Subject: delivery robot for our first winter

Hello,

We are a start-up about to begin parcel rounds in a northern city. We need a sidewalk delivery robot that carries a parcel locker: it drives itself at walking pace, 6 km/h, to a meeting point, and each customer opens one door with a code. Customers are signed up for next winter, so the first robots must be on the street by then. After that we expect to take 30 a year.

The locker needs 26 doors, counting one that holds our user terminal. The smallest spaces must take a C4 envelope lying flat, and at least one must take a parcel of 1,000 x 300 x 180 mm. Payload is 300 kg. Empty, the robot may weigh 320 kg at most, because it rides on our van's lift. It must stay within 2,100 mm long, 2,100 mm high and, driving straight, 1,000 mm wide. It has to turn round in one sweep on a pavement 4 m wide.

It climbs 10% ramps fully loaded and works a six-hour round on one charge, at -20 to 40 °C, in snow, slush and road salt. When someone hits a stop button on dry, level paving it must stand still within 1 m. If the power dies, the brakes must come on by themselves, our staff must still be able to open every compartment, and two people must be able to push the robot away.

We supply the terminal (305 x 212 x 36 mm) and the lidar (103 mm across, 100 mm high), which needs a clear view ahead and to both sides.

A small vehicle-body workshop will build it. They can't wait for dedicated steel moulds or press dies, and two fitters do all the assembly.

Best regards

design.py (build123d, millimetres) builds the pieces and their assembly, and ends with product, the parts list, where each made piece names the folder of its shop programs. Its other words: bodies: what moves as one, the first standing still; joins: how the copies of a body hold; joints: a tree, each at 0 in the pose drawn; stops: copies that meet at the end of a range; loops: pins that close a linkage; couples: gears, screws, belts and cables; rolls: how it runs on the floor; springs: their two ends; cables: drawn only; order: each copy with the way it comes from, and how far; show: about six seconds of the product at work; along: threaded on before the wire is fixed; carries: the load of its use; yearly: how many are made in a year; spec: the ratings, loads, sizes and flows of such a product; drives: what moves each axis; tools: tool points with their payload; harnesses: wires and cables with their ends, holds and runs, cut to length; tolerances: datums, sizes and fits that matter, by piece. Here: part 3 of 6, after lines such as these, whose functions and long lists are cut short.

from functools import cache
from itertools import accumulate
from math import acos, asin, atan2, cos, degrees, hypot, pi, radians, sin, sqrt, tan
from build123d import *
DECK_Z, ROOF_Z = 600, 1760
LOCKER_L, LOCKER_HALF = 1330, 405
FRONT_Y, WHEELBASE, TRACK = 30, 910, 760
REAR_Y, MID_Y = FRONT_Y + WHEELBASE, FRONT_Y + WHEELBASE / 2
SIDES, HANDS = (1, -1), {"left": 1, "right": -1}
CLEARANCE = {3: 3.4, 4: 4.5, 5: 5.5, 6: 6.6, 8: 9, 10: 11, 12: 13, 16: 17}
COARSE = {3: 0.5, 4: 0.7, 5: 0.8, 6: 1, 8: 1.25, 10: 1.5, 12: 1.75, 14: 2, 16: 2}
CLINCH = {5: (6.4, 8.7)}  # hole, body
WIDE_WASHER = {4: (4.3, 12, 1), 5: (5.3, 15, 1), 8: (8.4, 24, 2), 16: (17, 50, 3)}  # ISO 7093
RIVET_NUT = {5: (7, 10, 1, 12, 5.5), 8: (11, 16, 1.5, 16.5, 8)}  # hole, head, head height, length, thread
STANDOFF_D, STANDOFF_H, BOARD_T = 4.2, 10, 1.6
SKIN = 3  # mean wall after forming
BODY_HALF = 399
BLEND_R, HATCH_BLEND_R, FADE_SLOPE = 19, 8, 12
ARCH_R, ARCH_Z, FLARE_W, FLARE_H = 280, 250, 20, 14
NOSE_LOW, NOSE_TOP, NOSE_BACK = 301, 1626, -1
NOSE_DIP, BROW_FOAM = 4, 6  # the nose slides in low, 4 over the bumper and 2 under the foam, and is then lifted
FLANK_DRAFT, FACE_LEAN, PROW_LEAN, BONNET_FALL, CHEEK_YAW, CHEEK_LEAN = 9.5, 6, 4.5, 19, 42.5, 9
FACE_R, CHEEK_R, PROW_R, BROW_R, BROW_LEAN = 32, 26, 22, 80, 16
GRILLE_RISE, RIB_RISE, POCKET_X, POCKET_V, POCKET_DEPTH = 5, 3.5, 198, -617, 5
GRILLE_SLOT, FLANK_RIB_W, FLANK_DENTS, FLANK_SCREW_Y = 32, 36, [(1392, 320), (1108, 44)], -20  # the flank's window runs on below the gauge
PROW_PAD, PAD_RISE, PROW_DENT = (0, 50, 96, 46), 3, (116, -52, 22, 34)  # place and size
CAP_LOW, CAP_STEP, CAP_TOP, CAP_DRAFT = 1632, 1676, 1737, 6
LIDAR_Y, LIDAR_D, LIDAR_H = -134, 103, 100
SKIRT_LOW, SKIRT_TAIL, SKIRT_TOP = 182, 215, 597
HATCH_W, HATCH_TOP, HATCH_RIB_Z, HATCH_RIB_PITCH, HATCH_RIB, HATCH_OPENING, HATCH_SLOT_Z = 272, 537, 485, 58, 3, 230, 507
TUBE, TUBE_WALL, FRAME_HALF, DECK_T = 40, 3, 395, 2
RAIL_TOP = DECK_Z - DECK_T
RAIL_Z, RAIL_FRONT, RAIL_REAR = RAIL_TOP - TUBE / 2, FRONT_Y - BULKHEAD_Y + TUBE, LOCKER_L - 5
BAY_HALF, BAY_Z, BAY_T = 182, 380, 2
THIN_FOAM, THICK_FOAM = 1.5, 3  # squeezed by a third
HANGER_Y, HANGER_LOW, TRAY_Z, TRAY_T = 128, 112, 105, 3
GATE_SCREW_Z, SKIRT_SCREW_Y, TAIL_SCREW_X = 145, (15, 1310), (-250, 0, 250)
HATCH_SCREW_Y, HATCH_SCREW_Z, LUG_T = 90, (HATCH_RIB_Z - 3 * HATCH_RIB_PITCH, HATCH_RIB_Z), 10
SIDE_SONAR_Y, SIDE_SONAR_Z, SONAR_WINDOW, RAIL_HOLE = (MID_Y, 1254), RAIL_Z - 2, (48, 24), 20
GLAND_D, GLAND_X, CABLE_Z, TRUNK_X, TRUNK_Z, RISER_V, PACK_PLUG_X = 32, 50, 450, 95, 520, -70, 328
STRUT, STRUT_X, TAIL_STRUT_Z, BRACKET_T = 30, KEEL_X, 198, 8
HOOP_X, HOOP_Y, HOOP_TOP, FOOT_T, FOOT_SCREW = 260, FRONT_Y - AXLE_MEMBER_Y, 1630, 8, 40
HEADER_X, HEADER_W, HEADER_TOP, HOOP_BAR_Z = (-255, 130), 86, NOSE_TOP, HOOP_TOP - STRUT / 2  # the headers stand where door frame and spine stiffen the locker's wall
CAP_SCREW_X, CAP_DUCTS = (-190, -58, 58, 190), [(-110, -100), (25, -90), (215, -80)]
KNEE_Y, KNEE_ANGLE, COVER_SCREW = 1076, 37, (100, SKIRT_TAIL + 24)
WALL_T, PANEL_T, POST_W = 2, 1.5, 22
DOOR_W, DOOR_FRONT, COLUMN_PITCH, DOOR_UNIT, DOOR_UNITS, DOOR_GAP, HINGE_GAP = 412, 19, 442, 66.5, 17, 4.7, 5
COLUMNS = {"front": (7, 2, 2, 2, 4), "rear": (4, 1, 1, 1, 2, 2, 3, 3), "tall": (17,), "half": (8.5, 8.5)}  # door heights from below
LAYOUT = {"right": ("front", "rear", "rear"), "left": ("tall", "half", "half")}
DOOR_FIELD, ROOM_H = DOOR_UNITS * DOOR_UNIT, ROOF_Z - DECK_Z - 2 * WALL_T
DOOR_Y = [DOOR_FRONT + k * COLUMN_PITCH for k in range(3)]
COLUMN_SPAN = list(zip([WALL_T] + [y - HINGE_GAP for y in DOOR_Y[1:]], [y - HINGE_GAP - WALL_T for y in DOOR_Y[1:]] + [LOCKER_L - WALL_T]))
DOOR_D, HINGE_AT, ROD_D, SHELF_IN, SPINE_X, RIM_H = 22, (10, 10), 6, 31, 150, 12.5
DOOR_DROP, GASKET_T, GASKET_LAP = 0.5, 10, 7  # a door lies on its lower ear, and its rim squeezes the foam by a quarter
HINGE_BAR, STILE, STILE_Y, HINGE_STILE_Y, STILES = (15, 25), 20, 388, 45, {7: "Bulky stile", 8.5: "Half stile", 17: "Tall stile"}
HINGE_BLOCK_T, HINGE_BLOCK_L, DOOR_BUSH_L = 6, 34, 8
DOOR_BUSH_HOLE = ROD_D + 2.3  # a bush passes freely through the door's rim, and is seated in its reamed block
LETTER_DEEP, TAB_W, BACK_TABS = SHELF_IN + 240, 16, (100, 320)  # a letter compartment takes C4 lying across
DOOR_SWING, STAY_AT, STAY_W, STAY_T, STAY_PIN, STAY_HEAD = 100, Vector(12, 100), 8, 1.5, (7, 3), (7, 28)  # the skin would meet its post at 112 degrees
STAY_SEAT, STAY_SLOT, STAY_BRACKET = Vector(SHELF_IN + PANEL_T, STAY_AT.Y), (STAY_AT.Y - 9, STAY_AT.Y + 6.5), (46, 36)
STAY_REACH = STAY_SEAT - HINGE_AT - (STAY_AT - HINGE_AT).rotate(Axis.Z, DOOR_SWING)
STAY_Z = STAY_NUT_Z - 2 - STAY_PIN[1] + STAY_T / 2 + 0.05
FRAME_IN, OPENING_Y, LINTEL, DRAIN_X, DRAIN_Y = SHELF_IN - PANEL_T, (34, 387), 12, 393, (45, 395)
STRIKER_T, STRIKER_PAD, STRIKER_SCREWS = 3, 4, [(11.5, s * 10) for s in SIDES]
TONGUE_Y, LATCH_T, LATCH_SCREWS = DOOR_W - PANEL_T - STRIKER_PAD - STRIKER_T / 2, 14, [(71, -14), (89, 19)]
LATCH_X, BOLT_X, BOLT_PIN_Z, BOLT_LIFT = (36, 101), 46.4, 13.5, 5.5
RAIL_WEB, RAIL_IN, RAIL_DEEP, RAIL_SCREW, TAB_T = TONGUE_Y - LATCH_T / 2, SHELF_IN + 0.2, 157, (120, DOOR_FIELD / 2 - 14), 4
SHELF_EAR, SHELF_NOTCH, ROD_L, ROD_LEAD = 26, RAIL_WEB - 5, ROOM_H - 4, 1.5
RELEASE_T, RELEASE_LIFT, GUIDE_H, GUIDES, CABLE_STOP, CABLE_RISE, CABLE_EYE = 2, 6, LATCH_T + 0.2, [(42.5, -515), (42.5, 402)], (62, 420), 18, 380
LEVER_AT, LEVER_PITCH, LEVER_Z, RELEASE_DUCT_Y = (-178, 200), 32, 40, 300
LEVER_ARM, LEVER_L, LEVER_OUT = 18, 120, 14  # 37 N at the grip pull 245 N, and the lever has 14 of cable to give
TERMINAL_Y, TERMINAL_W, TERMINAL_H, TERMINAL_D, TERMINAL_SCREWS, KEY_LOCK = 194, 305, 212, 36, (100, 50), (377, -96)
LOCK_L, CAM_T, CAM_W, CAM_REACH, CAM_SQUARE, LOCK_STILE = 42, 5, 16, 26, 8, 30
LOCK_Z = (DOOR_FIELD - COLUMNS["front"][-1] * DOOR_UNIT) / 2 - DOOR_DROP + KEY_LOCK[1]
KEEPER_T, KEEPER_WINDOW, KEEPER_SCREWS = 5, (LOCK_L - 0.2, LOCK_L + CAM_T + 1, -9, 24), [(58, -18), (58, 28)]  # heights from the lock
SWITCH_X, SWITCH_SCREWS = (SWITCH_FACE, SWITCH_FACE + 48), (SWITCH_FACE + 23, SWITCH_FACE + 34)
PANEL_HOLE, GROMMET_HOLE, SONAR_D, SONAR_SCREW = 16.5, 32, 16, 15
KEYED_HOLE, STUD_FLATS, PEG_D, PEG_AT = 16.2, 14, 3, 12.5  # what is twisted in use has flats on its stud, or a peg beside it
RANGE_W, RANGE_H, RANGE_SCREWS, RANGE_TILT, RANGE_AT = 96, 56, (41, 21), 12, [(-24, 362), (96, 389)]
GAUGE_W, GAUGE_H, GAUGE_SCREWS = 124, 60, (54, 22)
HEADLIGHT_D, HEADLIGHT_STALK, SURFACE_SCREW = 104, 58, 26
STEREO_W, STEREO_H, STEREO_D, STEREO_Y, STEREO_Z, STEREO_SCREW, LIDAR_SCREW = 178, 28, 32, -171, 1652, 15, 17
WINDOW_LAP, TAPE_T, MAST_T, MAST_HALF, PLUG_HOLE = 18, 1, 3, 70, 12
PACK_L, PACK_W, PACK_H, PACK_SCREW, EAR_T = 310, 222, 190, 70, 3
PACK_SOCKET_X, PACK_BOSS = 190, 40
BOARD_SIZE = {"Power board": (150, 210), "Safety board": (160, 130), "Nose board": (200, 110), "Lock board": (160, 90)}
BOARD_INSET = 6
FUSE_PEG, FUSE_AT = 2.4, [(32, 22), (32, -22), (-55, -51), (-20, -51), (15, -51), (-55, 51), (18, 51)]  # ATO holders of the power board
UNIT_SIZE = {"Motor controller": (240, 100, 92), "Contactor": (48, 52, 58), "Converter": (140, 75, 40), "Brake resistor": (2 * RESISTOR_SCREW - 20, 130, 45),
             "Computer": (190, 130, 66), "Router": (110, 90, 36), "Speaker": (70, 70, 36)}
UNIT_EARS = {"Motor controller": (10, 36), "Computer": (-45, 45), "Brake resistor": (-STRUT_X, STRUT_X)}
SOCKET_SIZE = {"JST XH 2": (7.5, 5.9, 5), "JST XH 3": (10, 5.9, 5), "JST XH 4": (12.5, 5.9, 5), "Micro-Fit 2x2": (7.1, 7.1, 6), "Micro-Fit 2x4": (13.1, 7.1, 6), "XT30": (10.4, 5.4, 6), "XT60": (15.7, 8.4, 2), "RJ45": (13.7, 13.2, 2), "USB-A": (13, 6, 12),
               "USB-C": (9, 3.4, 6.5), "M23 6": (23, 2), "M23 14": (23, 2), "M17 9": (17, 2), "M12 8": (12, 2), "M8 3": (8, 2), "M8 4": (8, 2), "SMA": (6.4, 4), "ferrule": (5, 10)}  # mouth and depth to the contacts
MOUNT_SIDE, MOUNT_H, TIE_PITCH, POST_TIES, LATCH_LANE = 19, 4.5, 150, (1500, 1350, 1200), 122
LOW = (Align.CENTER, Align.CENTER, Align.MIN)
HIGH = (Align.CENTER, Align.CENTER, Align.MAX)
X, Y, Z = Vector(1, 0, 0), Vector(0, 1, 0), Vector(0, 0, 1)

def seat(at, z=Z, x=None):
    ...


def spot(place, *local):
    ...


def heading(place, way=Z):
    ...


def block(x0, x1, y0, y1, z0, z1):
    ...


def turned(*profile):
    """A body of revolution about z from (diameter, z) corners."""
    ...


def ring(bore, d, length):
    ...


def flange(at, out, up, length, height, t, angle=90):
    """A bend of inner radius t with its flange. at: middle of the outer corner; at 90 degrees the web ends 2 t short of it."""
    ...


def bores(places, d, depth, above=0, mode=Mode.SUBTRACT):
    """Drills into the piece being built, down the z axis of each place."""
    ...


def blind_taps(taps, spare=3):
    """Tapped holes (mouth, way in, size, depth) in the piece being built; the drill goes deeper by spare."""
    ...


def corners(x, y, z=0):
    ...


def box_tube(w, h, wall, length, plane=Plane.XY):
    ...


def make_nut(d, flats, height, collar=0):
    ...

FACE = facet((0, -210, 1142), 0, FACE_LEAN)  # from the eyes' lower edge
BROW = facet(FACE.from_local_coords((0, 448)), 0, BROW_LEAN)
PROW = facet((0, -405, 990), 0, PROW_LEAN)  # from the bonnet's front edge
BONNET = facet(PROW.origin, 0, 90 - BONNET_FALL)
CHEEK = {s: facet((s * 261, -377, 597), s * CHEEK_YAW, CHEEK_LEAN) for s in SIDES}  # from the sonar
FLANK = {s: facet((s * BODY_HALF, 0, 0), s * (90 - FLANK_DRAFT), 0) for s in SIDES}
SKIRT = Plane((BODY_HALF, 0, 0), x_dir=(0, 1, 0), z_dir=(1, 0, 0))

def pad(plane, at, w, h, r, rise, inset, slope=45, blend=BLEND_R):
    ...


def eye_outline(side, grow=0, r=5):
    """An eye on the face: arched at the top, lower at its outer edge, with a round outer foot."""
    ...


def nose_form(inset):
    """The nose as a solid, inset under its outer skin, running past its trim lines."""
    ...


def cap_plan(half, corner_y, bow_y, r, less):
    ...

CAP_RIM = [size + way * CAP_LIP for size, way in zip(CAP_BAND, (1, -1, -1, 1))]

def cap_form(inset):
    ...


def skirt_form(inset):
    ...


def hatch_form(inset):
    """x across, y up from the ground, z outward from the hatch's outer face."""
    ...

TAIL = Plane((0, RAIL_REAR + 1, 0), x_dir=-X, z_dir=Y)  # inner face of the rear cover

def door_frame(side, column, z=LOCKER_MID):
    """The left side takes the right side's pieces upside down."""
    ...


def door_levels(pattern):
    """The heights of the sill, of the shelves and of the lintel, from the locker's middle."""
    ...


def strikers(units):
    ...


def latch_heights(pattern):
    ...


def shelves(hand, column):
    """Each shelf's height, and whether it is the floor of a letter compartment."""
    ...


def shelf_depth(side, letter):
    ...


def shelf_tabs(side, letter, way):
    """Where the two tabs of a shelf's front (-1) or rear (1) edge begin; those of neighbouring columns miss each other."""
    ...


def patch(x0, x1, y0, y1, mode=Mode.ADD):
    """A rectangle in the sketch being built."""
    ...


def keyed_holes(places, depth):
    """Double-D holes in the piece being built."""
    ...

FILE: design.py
def hinge_ear(root, wall):
    """The gusset between two doors that carries the hinge rod; a slot in the door frame sets its height, and it is welded along the wall."""
    with BuildPart() as ear:
        with BuildSketch() as plan:
            Polygon((5, wall), (root - 2, wall), (root - 2, wall + 2 * PANEL_T + 1), (root, wall + 2 * PANEL_T + 1), (root, SHELF_EAR - 2), (PANEL_T, SHELF_EAR - 2), (PANEL_T, 3), (5, -1), align=None)
            fillet(plan.vertices().sort_by_distance((0, SHELF_EAR, 0))[0], 6)
            with Locations(HINGE_AT):
                Circle(ROD_D / 2 + 0.25, mode=Mode.SUBTRACT)
        extrude(amount=PANEL_T / 2, both=True)
    return ear.part


def make_shelf(side=-1, column=0, letter=False):
    """It hangs by four tabs in the walls, so that no seam lies inside a compartment. The door's stay stops against its front flange."""
    t, (front, rear), y0 = PANEL_T, COLUMN_SPAN[column], DOOR_Y[column]
    x, deep, notch = lambda depth: side * (LOCKER_HALF - depth), shelf_depth(side, letter), y0 + SHELF_NOTCH
    with BuildPart() as shelf:
        add(block(x(SHELF_IN + 2 * t), x(deep), front + 2 * t, rear - 2 * t, -t / 2, t / 2))
        add(block(x(0), x(RAIL_DEEP + 2), notch, rear, -t, t), mode=Mode.SUBTRACT)  # room for the lock rail
        add(door_frame(side, column, 0) * hinge_ear(SHELF_IN + 2 * t, front - y0))
        add(flange((x(SHELF_IN), (y0 + SHELF_EAR + notch) / 2, t / 2), X * side, -Z, SHELF_NOTCH - SHELF_EAR, 13, t))
        add(block(x(0), x(STAY_SEAT.X), y0 + STAY_SLOT[0], y0 + STAY_SLOT[1], -20, STAY_Z + 1.25), mode=Mode.SUBTRACT)
        for y, way in ((front, -1), (rear, 1)):
            near, far = shelf_tabs(side, letter, way)
            add([block(x(tab), x(tab + TAB_W), y - way * 2 * t, y + way * (WALL_T - 0.2), -t / 2, t / 2) for tab in (near, far)])
            add(flange((x((near + TAB_W + far) / 2), y, t / 2), Y * way, -Z, far - near - TAB_W - 4, 15, t))
        if letter:
            add([block(x(deep), x(deep + t), y0 + y - TAB_W / 2, y0 + y + TAB_W / 2, -t / 2, t / 2) for y in BACK_TABS])
    return shelf.part


def make_letter_back(column=1):
    """Ends a column's letter compartments within a hand's reach; the room behind it belongs to the compartment below."""
    t, (front, rear) = PANEL_T, COLUMN_SPAN[column]
    floors = [z for z, letter in shelves("right", column) if letter]
    top = floors[-1] + DOOR_UNIT - t / 2
    with BuildPart() as back:
        with BuildSketch(Plane.YZ):
            patch(front + 0.3, rear - 0.3, floors[0] - 8, top - 15)
            patch(front + 2 * t, rear - 2 * t, top - 15, top)
            with Locations(*[(DOOR_Y[column] + y, z) for y in BACK_TABS for z in floors]):
                Rectangle(TAB_W + 0.6, t + 0.3, mode=Mode.SUBTRACT)
        extrude(amount=t)
    return back.part


def make_door_frame(hand="right", column=0):
    """The rebate behind a column of doors. It spaces the shelves, backs the gasket and hides the latches; its seams are sealed before coating."""
    pattern, (front, rear) = LAYOUT[hand][column], (y - DOOR_Y[column] for y in COLUMN_SPAN[column])
    levels = door_levels(pattern)
    with BuildPart() as frame:
        with BuildSketch(Plane.YZ):
            patch(front, rear, -ROOM_H / 2, ROOM_H / 2)
            for low, high in zip(levels, levels[1:]):
                with Locations((OPENING_Y[0], low + GASKET_LAP)):
                    RectangleRounded(OPENING_Y[1] - OPENING_Y[0], high - low - GASKET_LAP - LINTEL, 5, align=Align.MIN, mode=Mode.SUBTRACT)
            for z in levels[1:-1]:
                patch(front, SHELF_EAR - 1.8, z - PANEL_T / 2, z + PANEL_T / 2 + 0.2, Mode.SUBTRACT)
            for z in levels[1:]:
                patch(*STAY_SLOT, z + STAY_Z - 0.85, z + STAY_Z + 1.25, Mode.SUBTRACT)
            for z in latch_heights(pattern):
                patch(TONGUE_Y - 3, TONGUE_Y + 5.5, z - 10, z + 10, Mode.SUBTRACT)
        extrude(amount=PANEL_T / 2, both=True)
    return frame.part


def make_door_gasket(pattern="rear"):
    """Soft EPDM foam behind all four edges of every door of a column."""
    levels = door_levels(pattern)
    with BuildPart() as gasket:
        with BuildSketch(Plane.YZ):
            patch(HINGE_AT[1] - 2.5, DOOR_W + 2.5, levels[0] - 2, levels[-1] + 2)
            for low, high in zip(levels, levels[1:]):
                patch(HINGE_AT[1] + 10, TONGUE_Y - 3, low + GASKET_LAP, high - GASKET_LAP, Mode.SUBTRACT)
            for z in levels[1:-1]:
                patch(-HINGE_GAP, SHELF_EAR - 2, z - PANEL_T / 2, z + PANEL_T / 2, Mode.SUBTRACT)
            for z in latch_heights(pattern):
                patch(TONGUE_Y - 4, TONGUE_Y + 3, z - 10, z + 10, Mode.SUBTRACT)
        extrude(amount=GASKET_T / 2, both=True)
    return gasket.part


def make_hinge_lug():
    with BuildPart() as lug:
        with Locations((2 * WALL_T + HINGE_BAR[0] / 2, HINGE_AT[1], PANEL_T / 2)):
            Box(*HINGE_BAR, (ROOM_H - DOOR_FIELD + PANEL_T) / 2, align=HIGH)
        with Locations((*HINGE_AT, PANEL_T / 2)):
            Hole(ROD_D / 2 + 0.25)
    return lug.part


def make_rail_tab():
    """The screw's axis is z; the tab stands on the floor or roof at +y. The slot sets the latches to the hung doors."""
    with BuildPart() as tab:
        with BuildSketch():
            patch(-20, 20, -11, ROOM_H / 2 - RAIL_SCREW[1])
            SlotOverall(CLEARANCE[5] + 3, CLEARANCE[5], rotation=90, mode=Mode.SUBTRACT)
        extrude(amount=TAB_T)
    return tab.part


def make_hinge_rod():
    with BuildPart() as rod:
        Cylinder(ROD_D / 2, ROD_L, align=LOW)
        chamfer(rod.edges().filter_by(GeomType.CIRCLE), ROD_LEAD)
    return rod.part


def make_rod_plug():
    return turned((0, 1), (9, 1), (10, 0), (ROD_D + 1.2, 0), (ROD_D + 1.2, -5), (ROD_D, -6), (0, -6))


def make_door(units=2, latched=True):
    """On the hinge side the rim is folded in to behind the rod, so it lifts off the gasket as the door opens."""
    t, half, fold = PANEL_T, (units * DOOR_UNIT - DOOR_GAP) / 2, DOOR_D - HINGE_AT[1]
    between, rims = half - t - 0.2, ((0, -1, fold - 2 * t * tan(pi / 8)), (DOOR_W, 1, DOOR_D))
    with BuildPart() as door:
        add(block(0, t, 2 * t, DOOR_W - 2 * t, 2 * t - half, half - 2 * t))
        add([flange((0, DOOR_W / 2, s * half), Z * s, X, DOOR_W - 4 * t - 1, fold, t) for s in SIDES])
        for y, way, height in rims:
            add([flange((0, y, 0), Y * way, X, 2 * half - 4 * t - 1, height, t), block(2 * t + 0.5, height, y, y - way * t, -between, between)])
        add(flange((fold, 0, 0), X, Y, 2 * between, HINGE_AT[1] * sqrt(2), t, 45))
        with BuildSketch(Plane.XY.offset(-half), Plane.XY.offset(half - t)):  # closed corners
            Polygon((2 * t + 0.5, 0), (fold, 0), (DOOR_D, HINGE_AT[1]), (DOOR_D, DOOR_W), (2 * t + 0.5, DOOR_W), align=None)
        extrude(amount=t)
        bores([(*HINGE_AT, half)], DOOR_BUSH_HOLE, 2 * half)
        top = -Z if any(units in COLUMNS[pattern] for pattern in LAYOUT["left"]) else Z
        bores([seat(STAY_AT + top * half, top)], CLINCH[5][0], t)
        if latched:
            bores([seat((x, DOOR_W, z + dz), Y) for z in strikers(units) for x, dz in STRIKER_SCREWS], CLEARANCE[3], t)
    return door.part


def make_hinge_block():
    """Bonded into a door's corner, so that the whole length of the bush bears."""
    edge, fold = 2 * PANEL_T, DOOR_D - HINGE_AT[1]
    with BuildPart() as plate:
        with BuildSketch() as plan:
            Polygon((edge, edge), (fold, edge), (fold + 6, edge + 6), (fold + 6, HINGE_BLOCK_L), (edge, HINGE_BLOCK_L), align=None)
            fillet(plan.vertices(), 2)
            with Locations(HINGE_AT):
                Circle(ROD_D / 2 + 1, mode=Mode.SUBTRACT)
        extrude(amount=HINGE_BLOCK_T / 2, both=True)
    return plate.part


def make_door_stay():
    """It slides through the lintel, above the parcels, and tapers as it slants in its slot; its head is set askew, to lie flat behind the slot when the door is open."""
    length, slant = STAY_REACH.length, STAY_REACH.get_angle(X)
    shut, low, high = STAY_SEAT.X - STAY_AT.X, STAY_SLOT[0] - STAY_AT.Y + 0.25, STAY_SLOT[1] - STAY_AT.Y - 0.25
    with BuildPart() as stay:
        with BuildSketch():
            Circle(high)
            Polygon((0, -high), (shut - 6, low), (shut + 2, low), (length + STAY_W / 2, -STAY_W / 2), (length + STAY_W / 2, STAY_W / 2), (shut + 2, high), (0, high), align=None)
            with Locations(Pos(length, 0) * Rot(0, 0, -slant) * Pos(STAY_HEAD[0] / 2, -1)):
                RectangleRounded(*STAY_HEAD, 1)
            Circle(STAY_PIN[0] / 2 + 0.15, mode=Mode.SUBTRACT)
        extrude(amount=STAY_T / 2, both=True)
    return stay.part


def make_stay_bracket():
    """Under the roof, it stops the top door's stay as a shelf does the others; z from the lintel's level."""
    t, (width, deep), top = PANEL_T, STAY_BRACKET, (ROOM_H - DOOR_FIELD) / 2
    with BuildPart() as bracket:
        add(block(0, t, 2 * t - width / 2, width / 2 - 2 * t, -LINTEL, top))
        add([flange((0, s * width / 2, (top - LINTEL) / 2), Y * s, X, top + LINTEL, deep, t) for s in SIDES])
        with Locations((0, 0, STAY_Z + 1.25)):
            Box(2 * t, STAY_SLOT[1] - STAY_SLOT[0], LINTEL, align=HIGH, mode=Mode.SUBTRACT)
    return bracket.part


def make_striker():
    """Its nose lifts the bolt, which drops into the notch."""
    with BuildPart() as striker:
        with BuildSketch(Plane.XZ) as plan:
            Polygon((4, -16), (19, -16), (19, -7.5), (63, -7.5), (63, 1), (53, 7.5), (50, 7.5), (50, 2), (42, 2), (42, 7.5), (19, 7.5), (19, 16), (4, 16), align=None)
            fillet(plan.vertices(), 0.8)
            with Locations(*STRIKER_SCREWS):
                Circle(1.5, mode=Mode.SUBTRACT)
        extrude(amount=STRIKER_T / 2, both=True)
    return striker.part


def make_striker_pad():
    """Sets the striker in from the door's edge, inside the gasket and out of a blade's reach."""
    with BuildPart() as pad:
        with BuildSketch(Plane.XZ):
            patch(4, 19, -16, 16)
            with Locations(*STRIKER_SCREWS):
                Circle(2, mode=Mode.SUBTRACT)
        extrude(amount=STRIKER_PAD)
    return pad.part


def make_door_stile(units=17, width=STILE):
    return box_tube(STILE, width, 2, units * DOOR_UNIT - 2 * GASKET_LAP - 4)


def make_terminal_stile():
    """The lock's barrel passes through both its walls."""
    with BuildPart() as stile:
        add(make_door_stile(COLUMNS["front"][-1], LOCK_STILE))
        bores([seat((STILE / 2, 0, KEY_LOCK[1]), X)], PANEL_HOLE, STILE)
    return stile.part


def terminal_seat(y=TERMINAL_Y, z=0):
    return seat((0, y, z), -X, -Y)


def make_terminal_door():
    with BuildPart() as door:
        add(make_door(COLUMNS["front"][-1], latched=False))
        bores([terminal_seat() * Pos(p) for p in corners(*TERMINAL_SCREWS)], CLEARANCE[4], PANEL_T)
        bores([terminal_seat()], 24, PANEL_T)
        keyed_holes([terminal_seat(*KEY_LOCK)], PANEL_T)
    return door.part

def make_lock_rail(pattern="rear"):
    """A latch comes out into its compartment, over the low rear flange."""
    t, face, heights = PANEL_T, RAIL_WEB - PANEL_T, latch_heights(pattern)
    with BuildPart() as channel:
        add(block(RAIL_IN + 2 * t, RAIL_DEEP - 2 * t, face, RAIL_WEB, -DOOR_FIELD / 2, DOOR_FIELD / 2))
        add([flange((x, face, 0), X * way, Y, DOOR_FIELD - 60, height, t) for x, way, height in ((RAIL_IN, -1, 22), (RAIL_DEEP, 1, 10))])
        add([block(RAIL_IN - 1, RAIL_IN + 2 * t, TONGUE_Y - 2.5, TONGUE_Y + 5.5, z - 10, z + 10) for z in heights], mode=Mode.SUBTRACT)
        bores([seat((x, face, z), -Y) for x, z in [*GUIDES, CABLE_STOP, *[(x, z + dz) for z in heights for x, dz in LATCH_SCREWS]]], CLEARANCE[4], t)
        bores([seat((RAIL_SCREW[0], face, s * RAIL_SCREW[1]), -Y) for s in SIDES], CLINCH[5][0], t)
        if pattern == "front":
            x0, x1, low, high = KEEPER_WINDOW
            add(block(x0, x1, face, RAIL_WEB, LOCK_Z + low, LOCK_Z + high), mode=Mode.SUBTRACT)
            bores([seat((x, face, LOCK_Z + z), -Y) for x, z in KEEPER_SCREWS], CLINCH[5][0], t)
            bores([seat((x, face, LOCK_Z), -Y) for x in SWITCH_SCREWS], CLEARANCE[3], t)
        if pattern in LAYOUT["left"]:
            mirror(about=Plane.XY, mode=Mode.REPLACE)
    return channel.part


def make_latch_case():
    half = LATCH_T / 2
    with BuildPart() as case:
        add(block(*LATCH_X, -half, half, -22, 27))
        add([block(LATCH_X[0], 65, -4.8, 4.8, -10, 10), block(BOLT_X - 3.15, BOLT_X + 3.15, -5.55, 5.55, 3.3, 17 + BOLT_LIFT),
             block(BOLT_X - 1.6, BOLT_X + 1.6, -half, half, BOLT_PIN_Z - 1.6, BOLT_PIN_Z + 1.6 + BOLT_LIFT)], mode=Mode.SUBTRACT)
        bores([seat((x, -half, z), -Y) for x, z in LATCH_SCREWS], 4, LATCH_T)
        sockets("Latch case")
    return case.part


def make_latch_bolt():
    with BuildPart() as bolt:
        add(block(-3.1, 3.1, -5.5, 5.5, 3.3, 17))
        bores([seat((0, 10, BOLT_PIN_Z), Y)], 3, 10, mode=Mode.ADD)  # release pin
    return bolt.part


def make_release_bar(pattern="rear"):
    """Drawn up, it lifts every bolt of its column by the pin; at rest its notches leave the bolts free."""
    heights = latch_heights(pattern)
    with BuildPart() as bar:
        with BuildSketch(Plane.XZ):
            patch(35, 50, GUIDES[0][1] - 16, max(heights[-1] + 28, GUIDES[1][1] + 10))
            patch(35, CABLE_STOP[0] + 6, CABLE_EYE - 8, CABLE_EYE + 8)
            with Locations((CABLE_STOP[0], CABLE_EYE)):
                Circle(1.25, mode=Mode.SUBTRACT)  # for the wire's Z-bend
            with Locations(*[(x, z - RELEASE_LIFT / 2) for x, z in GUIDES]):
                SlotOverall(6 + RELEASE_LIFT, 6.4, rotation=90, mode=Mode.SUBTRACT)
            for z in heights:
                low = z + BOLT_PIN_Z - 1.5 + BOLT_LIFT - RELEASE_LIFT
                patch(BOLT_X - 2, 50, low, low + RELEASE_LIFT + 4, Mode.SUBTRACT)
        extrude(amount=RELEASE_T / 2, both=True)
    return bar.part


BAR_GUIDE = [(6, GUIDE_H + RELEASE_T + 0.4), (6, GUIDE_H), (10, GUIDE_H), (10, 0)]


def make_bar_guide():
    return turned((4, BAR_GUIDE[0][1]), *BAR_GUIDE, (4, 0))


CABLE_STOP_TAP = ((0, 0, 0), Z, 4, 8)


def make_cable_stop():
    with BuildPart() as stop:
        Box(12, 12, CABLE_RISE + 6, align=LOW)
        blind_taps([CABLE_STOP_TAP])
        bores([seat((6, 0, CABLE_RISE), X)], 6, 12)
    return stop.part


def make_release_ferrule():
    with BuildPart() as ferrule:
        add([ring(2, 6, -11), make_nut(2, 8, 6)])
    return ferrule.part


def lever_seats():
    """On the bracket, for the columns from right rear round the front to left rear."""
    return [seat(((k - 2.5) * LEVER_PITCH, 0, LEVER_Z), -Y, X) for k in range(6)]


def make_release_bracket():
    t, half = WALL_T, 3 * LEVER_PITCH
    with BuildPart() as bracket:
        add(block(-half, half, 0, t, 2 * t, LEVER_Z + 18))
        add(flange((0, 0, 0), -Z, Y, 2 * half, 40, t))
        keyed_holes(lever_seats(), t)
    return bracket.part


def make_terminal():
    with BuildPart() as case:
        with BuildSketch():
            RectangleRounded(TERMINAL_W, TERMINAL_H, 24)
        extrude(amount=TERMINAL_D)
        fillet(case.edges().group_by(Axis.Z)[-1], 9)
        add(pad(Plane.XY.offset(TERMINAL_D), (0, -4), 238, 148, 5, -5, 0, blend=HATCH_BLEND_R), mode=Mode.SUBTRACT)
        bores(corners(*TERMINAL_SCREWS, 9), 4, 9)
        sockets("Terminal")
    return case.part


def flatted(fitting):
    """Two flats on its stud keep a fitting from turning in its panel."""
    with BuildPart() as keyed:
        add(fitting)
        add([block(s * STUD_FLATS / 2, s * KEYED_HOLE, -KEYED_HOLE, KEYED_HOLE, -LOCK_L, 0) for s in SIDES], mode=Mode.SUBTRACT)
    return keyed.part


def make_release_bush():
    """The lever's foot and fork, on a hollow stud that takes the cable's sheath."""
    with BuildPart() as bush:
        add([flatted(turned((0, 0), (16, 0), (16, -16), (12, -16), (12, -30), (0, -30))), block(-10, 10, -LEVER_ARM - 8, 12, 0, 5)])
        add([block(s * 3.1, s * 8, -LEVER_ARM - 7, 7 - LEVER_ARM, 5, LEVER_OUT + 6) for s in SIDES])
        bores([seat((8, -LEVER_ARM, LEVER_OUT), X)], 6, 16, mode=Mode.ADD)
        Hole(1)
    return bush.part


def make_release_lever():
    grip = LEVER_L - LEVER_ARM
    with BuildPart() as lever:
        with BuildSketch(Plane.YZ):
            patch(-LEVER_ARM, grip, LEVER_OUT - 6, LEVER_OUT + 6)
            patch(5, 11, 5, LEVER_OUT)  # its heel rests on the foot
            with Locations((-LEVER_ARM, LEVER_OUT)):
                Circle(7)
                Circle(3.04, mode=Mode.SUBTRACT)
        extrude(amount=3, both=True)
        with Locations((0, grip, LEVER_OUT)):
            Sphere(10)
    return lever.part


def make_lock_plug():
    half = CAM_SQUARE / 2 - 0.1
    with BuildPart() as plug:
        add(turned((0, 3.5), (13, 3.5), (13, 2.05), (11.44, 2.05), (11.44, -LOCK_L), (0, -LOCK_L)))
        add(block(-half, half, -half, half, 0.2 - LOCK_L - CAM_T, -LOCK_L))
        add(block(-0.8, 0.8, -4, 4, 1, 4), mode=Mode.SUBTRACT)
        bores([(0, 0, 6 - LOCK_L)], 5, 6 + CAM_T)
    return plug.part


def make_lock_cam():
    with BuildPart() as cam:
        with BuildSketch(Plane.XY.offset(-LOCK_L - CAM_T)):
            with Locations((CAM_W / 4 - CAM_REACH / 2, 0)):
                RectangleRounded(CAM_REACH + CAM_W / 2, CAM_W, 4)  # it turns in through keeper and lock rail
            Rectangle(CAM_SQUARE, CAM_SQUARE, mode=Mode.SUBTRACT)
        extrude(amount=CAM_T)
    return cam.part


def make_lock_keeper():
    """Leads a pull on the terminal's door into the lock rail's web, edgewise."""
    with BuildPart() as keeper:
        with BuildSketch(Plane.XZ) as plan:
            patch(RAIL_IN + 2, KEEPER_SCREWS[0][0] + 9, KEEPER_SCREWS[0][1] - 9, KEEPER_SCREWS[1][1] + 9)
            fillet(plan.vertices(), 4)
            patch(*KEEPER_WINDOW, Mode.SUBTRACT)
            with Locations(*KEEPER_SCREWS):
                Circle(CLEARANCE[5] / 2, mode=Mode.SUBTRACT)
        extrude(amount=KEEPER_T)
    return keeper.part


def make_door_switch():
    """On the lock rail's web, it senses the cam in its keeper."""
    with BuildPart() as switch:
        add(block(*SWITCH_X, 0, 10, -8, 8))
        bores([seat((x, 0, 0), -Y) for x in SWITCH_SCREWS], 3, 8)
        sockets("Door switch")
    return switch.part


# Covers and what they carry
def on_flank(side, y, z):
    return FLANK[side] * Pos(side * y / cos(radians(FLANK_DRAFT)), z)


GRILLE = PROW.offset(GRILLE_RISE)
SONARS = [*[p for s in SIDES for p in (on_flank(s, -116, 1033), on_flank(s, -182, 610), CHEEK[s].location)], GRILLE * Pos(0, -489)]
FACE_CAMERA = FACE * Pos(0, 256)
RANGE_SENSORS = [CHEEK[s] * Pos(s * u, v) * Rot(0, 0, s * RANGE_TILT) for s in SIDES for u, v in RANGE_AT]
GAUGE = on_flank(-1, -104, 1184)
FLANK_SCREWS = [on_flank(s, FLANK_SCREW_Y, RAIL_Z) for s in SIDES]
DEPTH_CAMERA, CALL_BUTTON, NUMBER_PLATE = PROW * Pos(0, -46, PAD_RISE), GRILLE * Pos(0, -395), PROW * Pos(0, -612)
HEADLIGHTS = [seat(spot(CHEEK[s], s * 65, 250, -3), CHEEK[s].z_dir, CHEEK[s].z_dir * CHEEK[s].z_dir.Y - Y) for s in SIDES]
INDICATORS = [CHEEK[s] * Pos(s * 21, -236, RIB_RISE) for s in SIDES]
STOP_BUTTON, BONNET_PLUGS = BONNET * Pos(*PROW_PAD[:2], PAD_RISE), [BONNET * Pos(s * 103, 75) for s in SIDES]
STEREO = seat((0, STEREO_Y, STEREO_Z), -Y, X)
COAX_PORT = on_flank(1, -66, CAP_STEP) * Pos(0, 0, -52) * Rot(-CAP_DRAFT, 0, 0) * Pos(0, 28)
TAIL_FITTINGS = [(piece, TAIL * Pos(x, z, WALL_T)) for piece, x, z in (("Tail lamp", 310, 490), ("Stop button", 170, 500), ("Key switch", 40, 430), ("Charge socket", -95, 430), ("Tail lamp", -310, 490))]
TAIL_SONARS = [TAIL * Pos(x, 360, WALL_T) for x in (-320, 0, 320)]


def beside(place, x):
    return [place * Pos(s * x, 0) for s in SIDES]


def nose_holes():
    small, surface = [*SONARS, FACE_CAMERA], [DEPTH_CAMERA, CALL_BUTTON]
    return {
        PANEL_HOLE: [*small, *HEADLIGHTS, *INDICATORS, STOP_BUTTON, *surface],
        24: [*RANGE_SENSORS, GAUGE],
        8: FLANK_SCREWS,
        PLUG_HOLE: BONNET_PLUGS,
        PEG_D + 0.2: [at * Pos(PEG_AT, 0) for at in (*HEADLIGHTS, STOP_BUTTON)],
        CLEARANCE[3]: [p for at in small for p in beside(at, SONAR_SCREW)] + [at * Pos(p) for at in RANGE_SENSORS for p in corners(*RANGE_SCREWS)] + [GAUGE * Pos(p) for p in corners(*GAUGE_SCREWS)],
        CLEARANCE[4]: [p for at in surface for p in beside(at, SURFACE_SCREW)],
        10: beside(PROW * Pos(0, POCKET_V, -POCKET_DEPTH), POCKET_X),
    }


def make_nose():
    with BuildPart() as cuts:
        with Locations((0, FRONT_Y, ARCH_Z)):
            Cylinder(ARCH_R, 3 * BODY_HALF, rotation=(0, 90, 0))
        with BuildSketch(FACE):
            add([eye_outline(s, r=6) for s in SIDES])
        extrude(amount=10, both=True)
        for d, places in nose_holes().items():
            bores(places, d, SKIN + 1, 1, Mode.ADD)
    with BuildPart() as nose:
        add(block(-450, 450, -500, NOSE_BACK, NOSE_LOW, NOSE_TOP))
        add(nose_form(0), mode=Mode.INTERSECT)
        add(nose_form(SKIN), mode=Mode.SUBTRACT)
        add(cuts.part, mode=Mode.SUBTRACT)
    return nose.part


def cap_holes():
    top = Pos(0, LIDAR_Y, CAP_TOP)
    return {20: [top], CLEARANCE[4]: [top * Pos(p) for p in corners(LIDAR_SCREW, LIDAR_SCREW)], 10.2: [COAX_PORT]}


def make_cap():
    with BuildPart() as cap:
        add(cap_form(0))
        add(block(-450, 450, -300, NOSE_BACK, CAP_LOW + 0.15, ROOF_Z), mode=Mode.INTERSECT)  # above its glue line
        add(cap_form(SKIN), mode=Mode.SUBTRACT)
        with BuildSketch(Plane(STEREO)):
            SlotOverall(STEREO_W + 1, STEREO_H + 1)
        extrude(amount=STEREO_D, mode=Mode.SUBTRACT)
        for d, places in cap_holes().items():
            bores(places, d, SKIN + 2, 2)
    return cap.part


def skirt_outline():
    """Seen from the left: x toward the rear, y up."""
    with BuildSketch() as outline:
        Polygon((0, SKIRT_LOW), (REAR_Y, SKIRT_LOW), (REAR_Y, SKIRT_TAIL), (LOCKER_L, SKIRT_TAIL), (LOCKER_L, SKIRT_TOP), (0, SKIRT_TOP), align=None)
        with Locations((FRONT_Y, ARCH_Z), (REAR_Y, ARCH_Z)):
            Circle(ARCH_R, mode=Mode.SUBTRACT)
            Rectangle(2 * ARCH_R, 200, align=(Align.CENTER, Align.MAX), mode=Mode.SUBTRACT)
        with Locations((MID_Y, HATCH_TOP - 16)):
            RectangleRounded(HATCH_OPENING, 400, 12, align=(Align.CENTER, Align.MAX), mode=Mode.SUBTRACT)
        with Locations(*[(y, RAIL_Z) for y in SKIRT_SCREW_Y]):
            SlotOverall(11, 6.5, mode=Mode.SUBTRACT)  # the skirt grows 2 more than the rail at each end
        with Locations(*[(y, SIDE_SONAR_Z) for y in SIDE_SONAR_Y]):
            Circle(PANEL_HOLE / 2, mode=Mode.SUBTRACT)
    return outline.face()


def side_sonars(side):
    return [seat((side * BODY_HALF, y, SIDE_SONAR_Z), X * side, Y) for y in SIDE_SONAR_Y]


def make_left_skirt():
    with BuildPart() as skirt:
        with BuildSketch(SKIRT):
            add(skirt_outline())
        extrude(amount=FLARE_H + 4, both=True)
        add(skirt_form(0), mode=Mode.INTERSECT)
        add(skirt_form(SKIN), mode=Mode.SUBTRACT)
        bores([p for at in side_sonars(1) for p in beside(at, SONAR_SCREW)], CLEARANCE[3], SKIN)
    return skirt.part


def make_right_skirt():
    return mirror(make_left_skirt(), Plane.YZ)


def hatch_outline():
    with BuildSketch() as outline:
        with Locations((0, (SKIRT_LOW + HATCH_TOP) / 2)):
            RectangleRounded(HATCH_W, HATCH_TOP - SKIRT_LOW, 20)
        with Locations(*[(s * HATCH_SCREW_Y, z) for s in SIDES for z in HATCH_SCREW_Z]):
            Circle(3.25, mode=Mode.SUBTRACT)
        with Locations((0, HATCH_SLOT_Z)):
            SlotOverall(12, 6.5, mode=Mode.SUBTRACT)  # for a hook that pulls the hatch off
    return outline.face()


def make_hatch():
    with BuildPart() as hatch:
        with BuildSketch():
            add(hatch_outline())
        extrude(amount=12, both=True)
        add(hatch_form(0), mode=Mode.INTERSECT)
        add(hatch_form(SKIN), mode=Mode.SUBTRACT)
    return hatch.part


def make_rear_cover():
    t, half, top = WALL_T, FRAME_HALF, RAIL_TOP - TUBE - 2
    with BuildPart() as cover:
        add(block(2 * t - half, half - 2 * t, SKIRT_TAIL, SKIRT_TOP, 0, t))
        add([flange((s * half, (SKIRT_TAIL + top) / 2, t), X * s, -Z, top - SKIRT_TAIL, 40, t) for s in SIDES])
        bores([(x, RAIL_Z, t) for x in TAIL_SCREW_X] + [(s * COVER_SCREW[0], COVER_SCREW[1], t) for s in SIDES], 6.5, t)
        fittings = lambda *pieces: [TAIL.location.inverse() * at for piece, at in [*TAIL_FITTINGS, *[("Sonar", at) for at in TAIL_SONARS]] if piece in pieces]
        bores(fittings("Tail lamp", "Stop button", "Sonar"), PANEL_HOLE, t)
        bores([p for at in fittings("Sonar") for p in beside(at, SONAR_SCREW)], CLEARANCE[3], t)
        bores([at * Pos(PEG_AT, 0) for at in fittings("Stop button")], PEG_D + 0.2, t)
        keyed_holes(fittings("Key switch", "Charge socket"), t)
    return cover.part


NOSE_LUG_TAP = (spot(FLANK_SCREWS[0], 0, 0, -SKIN) - Z * RAIL_Z, -FLANK[1].z_dir, 5, 10)


def make_nose_lug():
    """Welded into an end of the front member, for the screw at the nose's rear corner."""
    edges = [HOOP_Y + s * (TUBE / 2 - TUBE_WALL) for s in SIDES]
    with BuildPart() as lug:
        with BuildSketch():
            Polygon(*[(FRAME_HALF - 26, y) for y in edges], *[(Axis((0, y, 0), X).intersect(FLANK[1].offset(-SKIN)).X, y) for y in edges[::-1]], align=None)
        extrude(amount=LUG_T / 2, both=True)
        blind_taps([NOSE_LUG_TAP])
    return lug.part


def make_nose_header():
    """Bonded inside the brow and screwed against the hoop."""
    t, top, rear = 2, HEADER_TOP, HOOP_Y - STRUT / 2
    front = Axis((0, 0, top), Y).intersect(BROW.offset(-SKIN - 0.02)).Y
    with BuildPart() as header:
        add(block(-HEADER_W / 2, HEADER_W / 2, front + 2 * t * tan(radians(45 - BROW_LEAN / 2)), rear - 2 * t, top - t, top))
        add([flange((0, front, top), -Y, -Z, HEADER_W, 30, t, 90 - BROW_LEAN), flange((0, rear, top), Y, -Z, HEADER_W, 24, t)])
        bores([seat((0, rear, HOOP_BAR_Z), Y)], CLINCH[5][0], t)
    return header.part


def make_cap_floor():
    """Roofs the nose and shuts the cap, which a bead of elastic sealant bonds onto it."""
    with BuildPart() as floor:
        with BuildSketch():
            add(cap_plan(*CAP_RIM, 0.3))
            split(bisect_by=Plane.XZ.offset(-NOSE_BACK))
        extrude(amount=HOOP_TOP - CAP_LOW, dir=Z)
        bores([(x, HOOP_Y) for x in CAP_SCREW_X], CLINCH[5][0], SKIN)
        bores(CAP_DUCTS, GROMMET_HOLE, SKIN)
        bores([Pos(0, LIDAR_Y) * Pos(p) for p in corners(LIDAR_SCREW, LIDAR_SCREW)], 8.5, SKIN)  # for the lidar's screws and their key
    return floor.part


def make_brow_seal():
    """Foam under the cap's floor, on the nose's upper edge."""
    with BuildPart() as seal:
        for grow, mode in ((4, Mode.ADD), (-12, Mode.SUBTRACT)):
            front = Axis((0, 0, NOSE_TOP), Y).intersect(BROW.offset(grow + 4)).Y
            half = [(Axis((0, y, 0), X).intersect(FLANK[1].offset(grow)).X, y) for y in (front, NOSE_BACK)]
            with BuildSketch() as plan:
                Polygon(*half, *[(-x, y) for x, y in half[::-1]], align=None)
                fillet(plan.vertices().group_by(Axis.Y)[0], FACE_R + grow)
            extrude(amount=-BROW_FOAM, mode=mode)
    return seal.part


def make_wall_seal():
    """Foam on the locker's wall, behind the rear edges of nose and cap; x across, y up from the ground."""
    half = [(BODY_HALF, DECK_Z + RIM_H), (BODY_HALF, NOSE_TOP - 8), (401, NOSE_TOP), (401, CAP_STEP - 7), (394, CAP_STEP), (347, CAP_STEP), (342, CAP_TOP - 14), (336, CAP_TOP - 4), (326, CAP_TOP)]
    inner = [(387, DECK_Z + RIM_H), (387, CAP_STEP - 12), (336, CAP_STEP - 12), (330, CAP_TOP - 18), (324, CAP_TOP - 12)]
    with BuildPart() as seal:
        with BuildSketch():
            Polygon(*half, *[(-x, y) for x, y in half[::-1] + inner], *inner[::-1], align=None)
        extrude(amount=THIN_FOAM)
    return seal.part


def make_sensor_mast():
    """A bridge, welded onto the cap's floor, that carries lidar and stereo camera."""
    t, top, front, rear = MAST_T, CAP_TOP - SKIN, LIDAR_Y, HOOP_Y + STRUT / 2
    half = [(25, STEREO_Y + 2 * t), (25, LIDAR_Y - 10), (MAST_HALF - 2 * t, front), (MAST_HALF - 2 * t, rear)]
    with BuildPart() as mast:
        with BuildSketch(Plane.XY.offset(top - t)):
            Polygon(*half, *[(-x, y) for x, y in half[::-1]], align=None)
        extrude(amount=t)
        add([flange((s * MAST_HALF, (front + rear) / 2, top), X * s, -Z, rear - front, top - CAP_LOW, t) for s in SIDES])
        add(flange((0, STEREO_Y, top), -Y, -Z, 50, top - STEREO_Z + 10, t))
        bores([(0, LIDAR_Y, top)], 20, t)
        bores([Pos(0, LIDAR_Y, top) * Pos(p) for p in corners(LIDAR_SCREW, LIDAR_SCREW)], CLEARANCE[4], t)
        bores(beside(STEREO, STEREO_SCREW), CLEARANCE[4], t)
    return mast.part


def make_eye_window():
    with BuildPart() as window:
        with BuildSketch():
            add(eye_outline(1, WINDOW_LAP, 30))
        extrude(amount=SKIN / 2, both=True)
    return window.part


def make_window_tape():
    """Bonds and seals a window, and takes up its growth in the sun."""
    with BuildPart() as tape:
        with BuildSketch():
            add(eye_outline(1, WINDOW_LAP, 30))
            add(eye_outline(1, 2, 8), mode=Mode.SUBTRACT)
        extrude(amount=TAPE_T / 2, both=True)
    return tape.part


def make_range_window():
    with BuildPart() as window:
        with BuildSketch():
            RectangleRounded(RANGE_W, RANGE_H, 4)
            with Locations(*corners(*RANGE_SCREWS)):
                Circle(CLEARANCE[3] / 2, mode=Mode.SUBTRACT)
        extrude(amount=3)
    return window.part


def make_number_plate():
    with BuildPart() as plate:
        with BuildSketch():
            RectangleRounded(280, 72, 6)
        extrude(amount=3)
    return plate.part


def module(piece, w, h, d, r=4, edge=0, screws=(), size=0, depth=0):
    """A bought case on z = 0 that stands out by d, with its screw holes and sockets."""
    with BuildPart() as case:
        with BuildSketch():
            RectangleRounded(w, h, r)
        extrude(amount=d)
        if edge:
            fillet(case.edges().group_by(Axis.Z)[-1], edge)
        if screws:
            bores(screws, size, depth, depth)
        sockets(piece)
    return case.part


def make_sonar(piece="Sonar"):
    with BuildPart() as sensor:
        with BuildSketch(Plane.XY.offset(-SKIN)):
            SlotOverall(2 * SONAR_SCREW + 10, 20)
        extrude(amount=SKIN - 20 if piece == "Tail sonar" else -7)
        add(turned((0, 1.5), (SONAR_D - 2, 1.5), (SONAR_D, 0.5), (SONAR_D, -SKIN), (20, -SKIN), (20, -20), (0, -20)))
        bores([(s * SONAR_SCREW, 0, -SKIN) for s in SIDES], 3, 7)
        sockets(piece)
    return sensor.part


def camera(piece, w, h, d, r, screw, lenses, lens_d):
    with BuildPart() as case:
        add(module(piece, w, h, d, r, 2, [(s * screw, 0) for s in SIDES], 4, 7))
        bores([(x, 0, d) for x in lenses], lens_d, 2)
    return case.part


def make_coax_elbow():
    with BuildPart() as elbow:
        add([turned((0, -12), (10, -12), (10, 0), (14, 0), (14, 3), (9, 3), (9, 22), (0, 22)), block(-5, 5, -5, 9, 22, 32)])
        sockets("Coax elbow")
    return elbow.part


def stud_fitting(piece, *profile, peg=False):
    """A lamp, switch or socket on a hollow M16 x 1 stud."""
    with BuildPart() as fitting:
        add(turned((0, -16), (16, -16), (16, 0), *profile))
        if peg:
            bores([(PEG_AT, 0)], PEG_D, 1.8, mode=Mode.ADD)
        sockets(piece)
    return fitting.part


def lamp(piece, d, base, height, edge):
    with BuildPart() as lens:
        add(stud_fitting(piece, (d + 4, 0), (d + 4, base), (d, base), (0.94 * d, height), (0, height)))
        fillet(lens.edges().sort_by(Axis.Z)[-1], edge)
    return lens.part


HEADLIGHT_BEAM = Pos(0, 0, HEADLIGHT_STALK) * Rot(0, CHEEK[1].z_dir.get_angle(-Y), 0)


def make_headlight():
    r = HEADLIGHT_D / 2
    with BuildPart() as bowl:
        with BuildSketch(Plane.XZ):
            with BuildLine():
                ThreePointArc((5, -42), (37, -2), (r - 2, 50))
                Polyline((r - 2, 50), (r, 50), (r, 62), (0, 62), (0, -44), (5, -42))
            make_face()
        revolve(axis=Axis.Z)
    with BuildPart() as light:
        add(stud_fitting("Headlight", (30, 0), (30, 5), (20, 9), (20, HEADLIGHT_STALK), (0, HEADLIGHT_STALK), peg=True))
        add(HEADLIGHT_BEAM * Rot(0, 0, 180) * bowl.part)
    return light.part


def make_headlight_lens():
    with BuildPart() as lens:
        with BuildSketch(Plane.XZ):
            with BuildLine():
                ThreePointArc((HEADLIGHT_D / 2 - 5, 62), (24, 70), (0, 73))
                Polyline((0, 73), (0, 62), (HEADLIGHT_D / 2 - 5, 62))
            make_face()
        revolve(axis=Axis.Z)
    return lens.part


def make_lidar():
    """Base and lid on their core; the window is the ring between them."""
    with BuildPart() as lidar:
        add(turned((0, 0), (LIDAR_D, 0), (LIDAR_D, 19), (80, 19), (80, 88), (LIDAR_D, 88), (LIDAR_D, LIDAR_H - 3), (LIDAR_D - 6, LIDAR_H), (0, LIDAR_H)))
        bores(corners(LIDAR_SCREW, LIDAR_SCREW, 8), 4, 8)
        sockets("Lidar")
    return lidar.part


# Electrics
def ports(kind, at, out=-Z, name="plug", row=X):
    return {name: (kind, Vector(at), out, row)}


PORTS = {
    "Wheel motor stator": ports("lead", (-40, 0, -122), -X, "drive", Z) | ports("M8 4", (-40, 0, -84), -X, "brake", Z),
    "Brake caliper": ports("lead", (143, 0, -66)),
    "Steering motor": ports("M17 9", (0, 29, -95), Y),
    "Battery pack": ports("M23 6", (PACK_SOCKET_X, 0, PACK_H + PACK_BOSS / 2 + 2), X, row=Y),
    "Motor controller": ports("M23 14", (GLAND_X, -50, 68), -Y, "plus") | ports("M23 14", (-GLAND_X, -50, 68), -Y, "minus") | ports("M17 9", (0, -50, 68), -Y, "steering")
    | ports("XT60", (0, 32, 92), Z, "power") | ports("Micro-Fit 2x4", (0, 0, 92), Z, "bus") | ports("XT30", (0, -26, 92), Z, "dump"),
    "Brake resistor": ports("lead", (-85, 0, 28), -X, row=Y),
    "Coax elbow": ports("SMA", (0, 0, -12), name="in") | ports("SMA", (0, 9, 27), Y, "out"),
    "Contactor": ports("ferrule", (0, -14, 58), Z, "in") | ports("ferrule", (0, 14, 58), Z, "out") | ports("JST XH 2", (-17, 0, 58), Z, "coil", Y),
    "Converter": ports("XT30", (45, 0, 40), Z, "in") | ports("XT60", (-45, 0, 40), Z, "out") | ports("JST XH 2", (0, 20, 40), Z, "enable"),
    "Computer": ports("USB-A", (70, 65, 25), Y, "face") | ports("USB-A", (35, 65, 25), Y, "stereo") | ports("USB-A", (-35, 65, 25), Y, "rear") | ports("USB-A", (95, -20, 33), X, "depth", Y)
    | ports("Micro-Fit 2x2", (0, -65, 25), -Y, "power") | ports("RJ45", (70, -65, 20), -Y, "lan") | ports("JST XH 2", (-35, -65, 15), -Y, "audio"),
    "Router": ports("RJ45", (-35, 45, 14), Y, "lidar") | ports("SMA", (0, 45, 14), Y, "lte") | ports("SMA", (35, 45, 14), Y, "gnss")
    | ports("RJ45", (-35, -45, 14), -Y, "lan") | ports("JST XH 2", (10, -45, 14), -Y, "power"),
    "Speaker": ports("JST XH 2", (0, 35, 15), Y),
    "Latch case": ports("JST XH 4", (LATCH_X[1], 0, 9), X, "in", Z) | ports("JST XH 4", (LATCH_X[1], 0, -9), X, "out", Z),
    "Terminal": ports("JST XH 4", (0, 0, 0)),
    "Door switch": ports("JST XH 3", (SWITCH_X[1], 5, 0), X, row=Z),
    "Eye display": ports("JST XH 4", (0, -150, -18)),
    "Sonar": ports("JST XH 4", (0, 0, -20)),
    "Side sonar": ports("M8 4", (0, 0, -20)),
    "Tail sonar": ports("M8 4", (9, 0, -20), name="in") | ports("M8 4", (-9, 0, -20), name="out"),
    "Range sensor": ports("JST XH 4", (0, 0, -16)),
    "Battery gauge": ports("lead", (0, 0, 0)),
    "Call button": ports("JST XH 4", (0, 0, 0)),
    "Face camera": ports("USB-C", (0, 0, -20)),
    "Depth camera": ports("USB-C", (0, 0, 0)),
    "Stereo camera": ports("lead", (-50, 5, 0)),
    "Lidar": ports("M12 8", (0, 0, 0)),
    "GNSS aerial": ports("lead", (0, -25, 6), -Y),
    "Aerial": ports("SMA", (0, 0, -16)),
    **{piece: ports("M8 3", (0, 0, -16)) for piece in ("Headlight", "Indicator", "Tail lamp", "Beacon", "Key switch")},
    "Charge socket": ports("lead", (0, 0, -16)),
    "Stop button": ports("M8 4", (0, 0, -16)),
}
BAY = Pos(0, MID_Y, BAY_Z + BAY_T)
PLATE = seat((0, HOOP_Y - STRUT / 2 - 2, 0), -Y, X)
BAY_UNITS = [("Motor controller", Pos(0, -128)), ("Motor controller", Pos(0, 128) * Rot(0, 0, 180)), ("Contactor", Pos(40, 0) * Rot(0, 0, 90)), ("Contactor", Pos(-40, 0) * Rot(0, 0, 90)),
             ("Converter", Pos(-235, -100)), ("Power board", Pos(228, 0)), ("Safety board", Pos(-228, 74))]
PLATE_UNITS = [("Computer", Pos(-130, 990)), ("Router", Pos(150, 990)), ("Speaker", Pos(-190, 760)), ("Nose board", Pos(0, 760))]
LOCKER_UNITS = [("Lock board", seat((-150, WALL_T, 1600), Y, -X))]


def sockets(piece):
    """Sinks the sockets of a bought unit into the piece being built."""
    for kind, at, out, row in PORTS.get(piece, {}).values():
        size = SOCKET_SIZE.get(kind, ())
        with Locations(seat(at, out, row) * Pos(0, 0, 1.5)):
            if len(size) == 2:
                Cylinder(size[0] / 2, size[1] + 1.5, align=HIGH, mode=Mode.SUBTRACT)
            elif size:
                Box(*size[:2], size[2] + 1.5, align=HIGH, mode=Mode.SUBTRACT)


def mounts(piece):
    if piece in BOARD_SIZE:
        return corners(*[size / 2 - BOARD_INSET for size in BOARD_SIZE[piece]])
    return [(s * (UNIT_SIZE[piece][0] / 2 + 10), y, 0) for s in SIDES for y in UNIT_EARS.get(piece, (0,))]


def mounting_holes(units, t):
    for piece, at in units:
        bores([at * Pos(p) for p in mounts(piece)], STANDOFF_D if piece in BOARD_SIZE else CLINCH[5][0], t)


def make_board(piece="Safety board"):
    with BuildPart() as board:
        with BuildSketch():
            Rectangle(*BOARD_SIZE[piece])
            with Locations(*mounts(piece)):
                Circle(1.6, mode=Mode.SUBTRACT)
            if piece == "Power board":
                with Locations(*FUSE_AT):
                    Circle(FUSE_PEG / 2, mode=Mode.SUBTRACT)
        extrude(amount=BOARD_T)
    return board.part


def make_unit(piece, fins=0):
    w, d, h = UNIT_SIZE[piece]
    with BuildPart() as unit:
        with BuildSketch():
            RectangleRounded(w, d, 6)
        extrude(amount=h)
        with BuildSketch():
            RectangleRounded(w + 36, d - 12, 5)
            with Locations(*mounts(piece)):
                Circle(3, mode=Mode.SUBTRACT)
        extrude(amount=EAR_T)
        if fins:
            with Locations(*[(s * (w / 2 - 14 - 10 * k), 0, h) for s in SIDES for k in range(fins)]):
                Box(6, d - 12, 28, mode=Mode.SUBTRACT)
        sockets(piece)
    return unit.part


def make_battery_pack():
    face = FRAME_HALF + RIVET_NUT[5][2]
    with BuildPart() as pack:
        add(block(face - PACK_L, face, -PACK_W / 2, PACK_W / 2, 0, PACK_H))
        fillet(pack.edges().filter_by(Axis.X), 8)
        add(block(PACK_SOCKET_X - PACK_BOSS, PACK_SOCKET_X, -PACK_BOSS / 2, PACK_BOSS / 2, PACK_H, PACK_H + PACK_BOSS))  # the sealed socket lies level, and holds no water
        add(block(face - 22, face, -55, 55, PACK_H - 65, PACK_H - 30), mode=Mode.SUBTRACT)  # grip
        bores([seat((face, s * PACK_SCREW, GATE_SCREW_Z - TRAY_Z - TRAY_T), X) for s in SIDES], 5, 10)
        sockets("Battery pack")
    return pack.part


def make_cable_gland():
    with BuildPart() as gland:
        add(make_nut(9.4, 36, 6, 14))
        add(ring(9.4, GLAND_D, -15))
    return gland.part


def make_grommet(wall=2, hole=GROMMET_HOLE, bore=26, barb=4):
    return turned((bore, 2), (hole + 6, 2), (hole + 6, 0), (hole, 0), (hole, -wall), (hole + barb, -wall), (hole + barb - 3, -wall - 2), (bore, -wall - 2))


def make_tie_mount():
    with BuildPart() as mount:
        Box(MOUNT_SIDE, MOUNT_SIDE, 1.5, align=LOW)
        Box(10, 6, MOUNT_H, align=LOW)
        with Locations((0, 0, 1.5)):
            Box(5, 6, 1.8, align=LOW, mode=Mode.SUBTRACT)
    return mount.part


# Where each copy stands, what it moves with, and when it is fitted
PLACES, AT, BODIES = {}, {}, {"frame": []}
JOINS, JOINTS, LOOPS, COUPLES, SPRINGS, STOPS, DRIVES, CABLES = [], [], [], [], [], [], [], []


def put(piece, place, body="frame", **joins):
    """Places one more copy and gives its name; joins such as weld=[copies] tie it to others."""
    PLACES.setdefault(piece, []).append(place)
    name = f"{piece}-{len(PLACES[piece])}"
    AT[name] = place
    BODIES.setdefault(body, []).append(name)
    JOINS.extend([name, other, how] for how, others in joins.items() for other in ([others] if isinstance(others, str) else others))
    return name


def step(names, way=None, travel=60, **words):
    return {"put": [names] if isinstance(names, str) else list(names), **({"from": way, "travel": travel} if way else {}), **words}


def fit(piece, places, body="frame", travel=30, **joins):
    """One step that brings in copies along their own axes."""
    return step([put(piece, p, body, **joins) for p in places], heading(places[0]), travel)


def on_washers(screw, d, places, body="frame", away=()):
    """Two steps: wide washers, then their screws; away is the rest of their way out."""
    path = [heading(places[0]) * 45, *away]
    return [step([put(piece, p * Pos(0, 0, z), body) for p in places], path=path) for piece, z in ((f"Wide washer M{d}", 0), (screw, WIDE_WASHER[d][2]))]


def group(name, steps, *path):
    way = {"from": path[0].normalized(), "travel": path[0].length} if len(path) == 1 else {"path": list(path)}
    return [{"group": name, "steps": steps}, {"put": ["@" + name], **way}]


def joint(name, kind, on, moves, at, axis, **words):
    JOINTS.append({"name": name, "type": kind, "on": on, "moves": moves, "at": at, "axis": axis, **words})
    return name


def under(place, depth):
    """The far side of a wall of that depth, looking away from it."""
    return place * Pos(0, 0, -depth) * Rot(180, 0, 0)


def copies(piece, shape):
    return [place * shape for place in PLACES[piece]]


def made(name, material, finish, **words):
    return {name: {"folder": name.lower().replace(" ", "_").replace("-", "_"), "material": material, "finish": finish, **words}}


def bought(name, what, material=None, finish=None, grams=None, threads=None, **words):
    entry = {"bought": what, "material": material, "finish": finish, "grams": grams, "threads": threads, **words}
    return {name: {k: v for k, v in entry.items() if v is not None}}

def male(d, start, end, pitch=None):
    return [{"male": True, "d": d, "pitch": pitch or COARSE[d], "from": start, "to": end}]


def tapped(d, mouths, depth, pitch=None, way=Z):
    return [{"male": False, "d": d, "pitch": pitch or COARSE[d], "from": p, "to": Vector(p) + way * depth} for p in mouths]


AXLES = {"front": (FRONT_Y, 1), "rear": (REAR_Y, -1)}  # place, and the way to the robot's middle
WHEELS, STEERING, COLLARS = {}, {}, {}
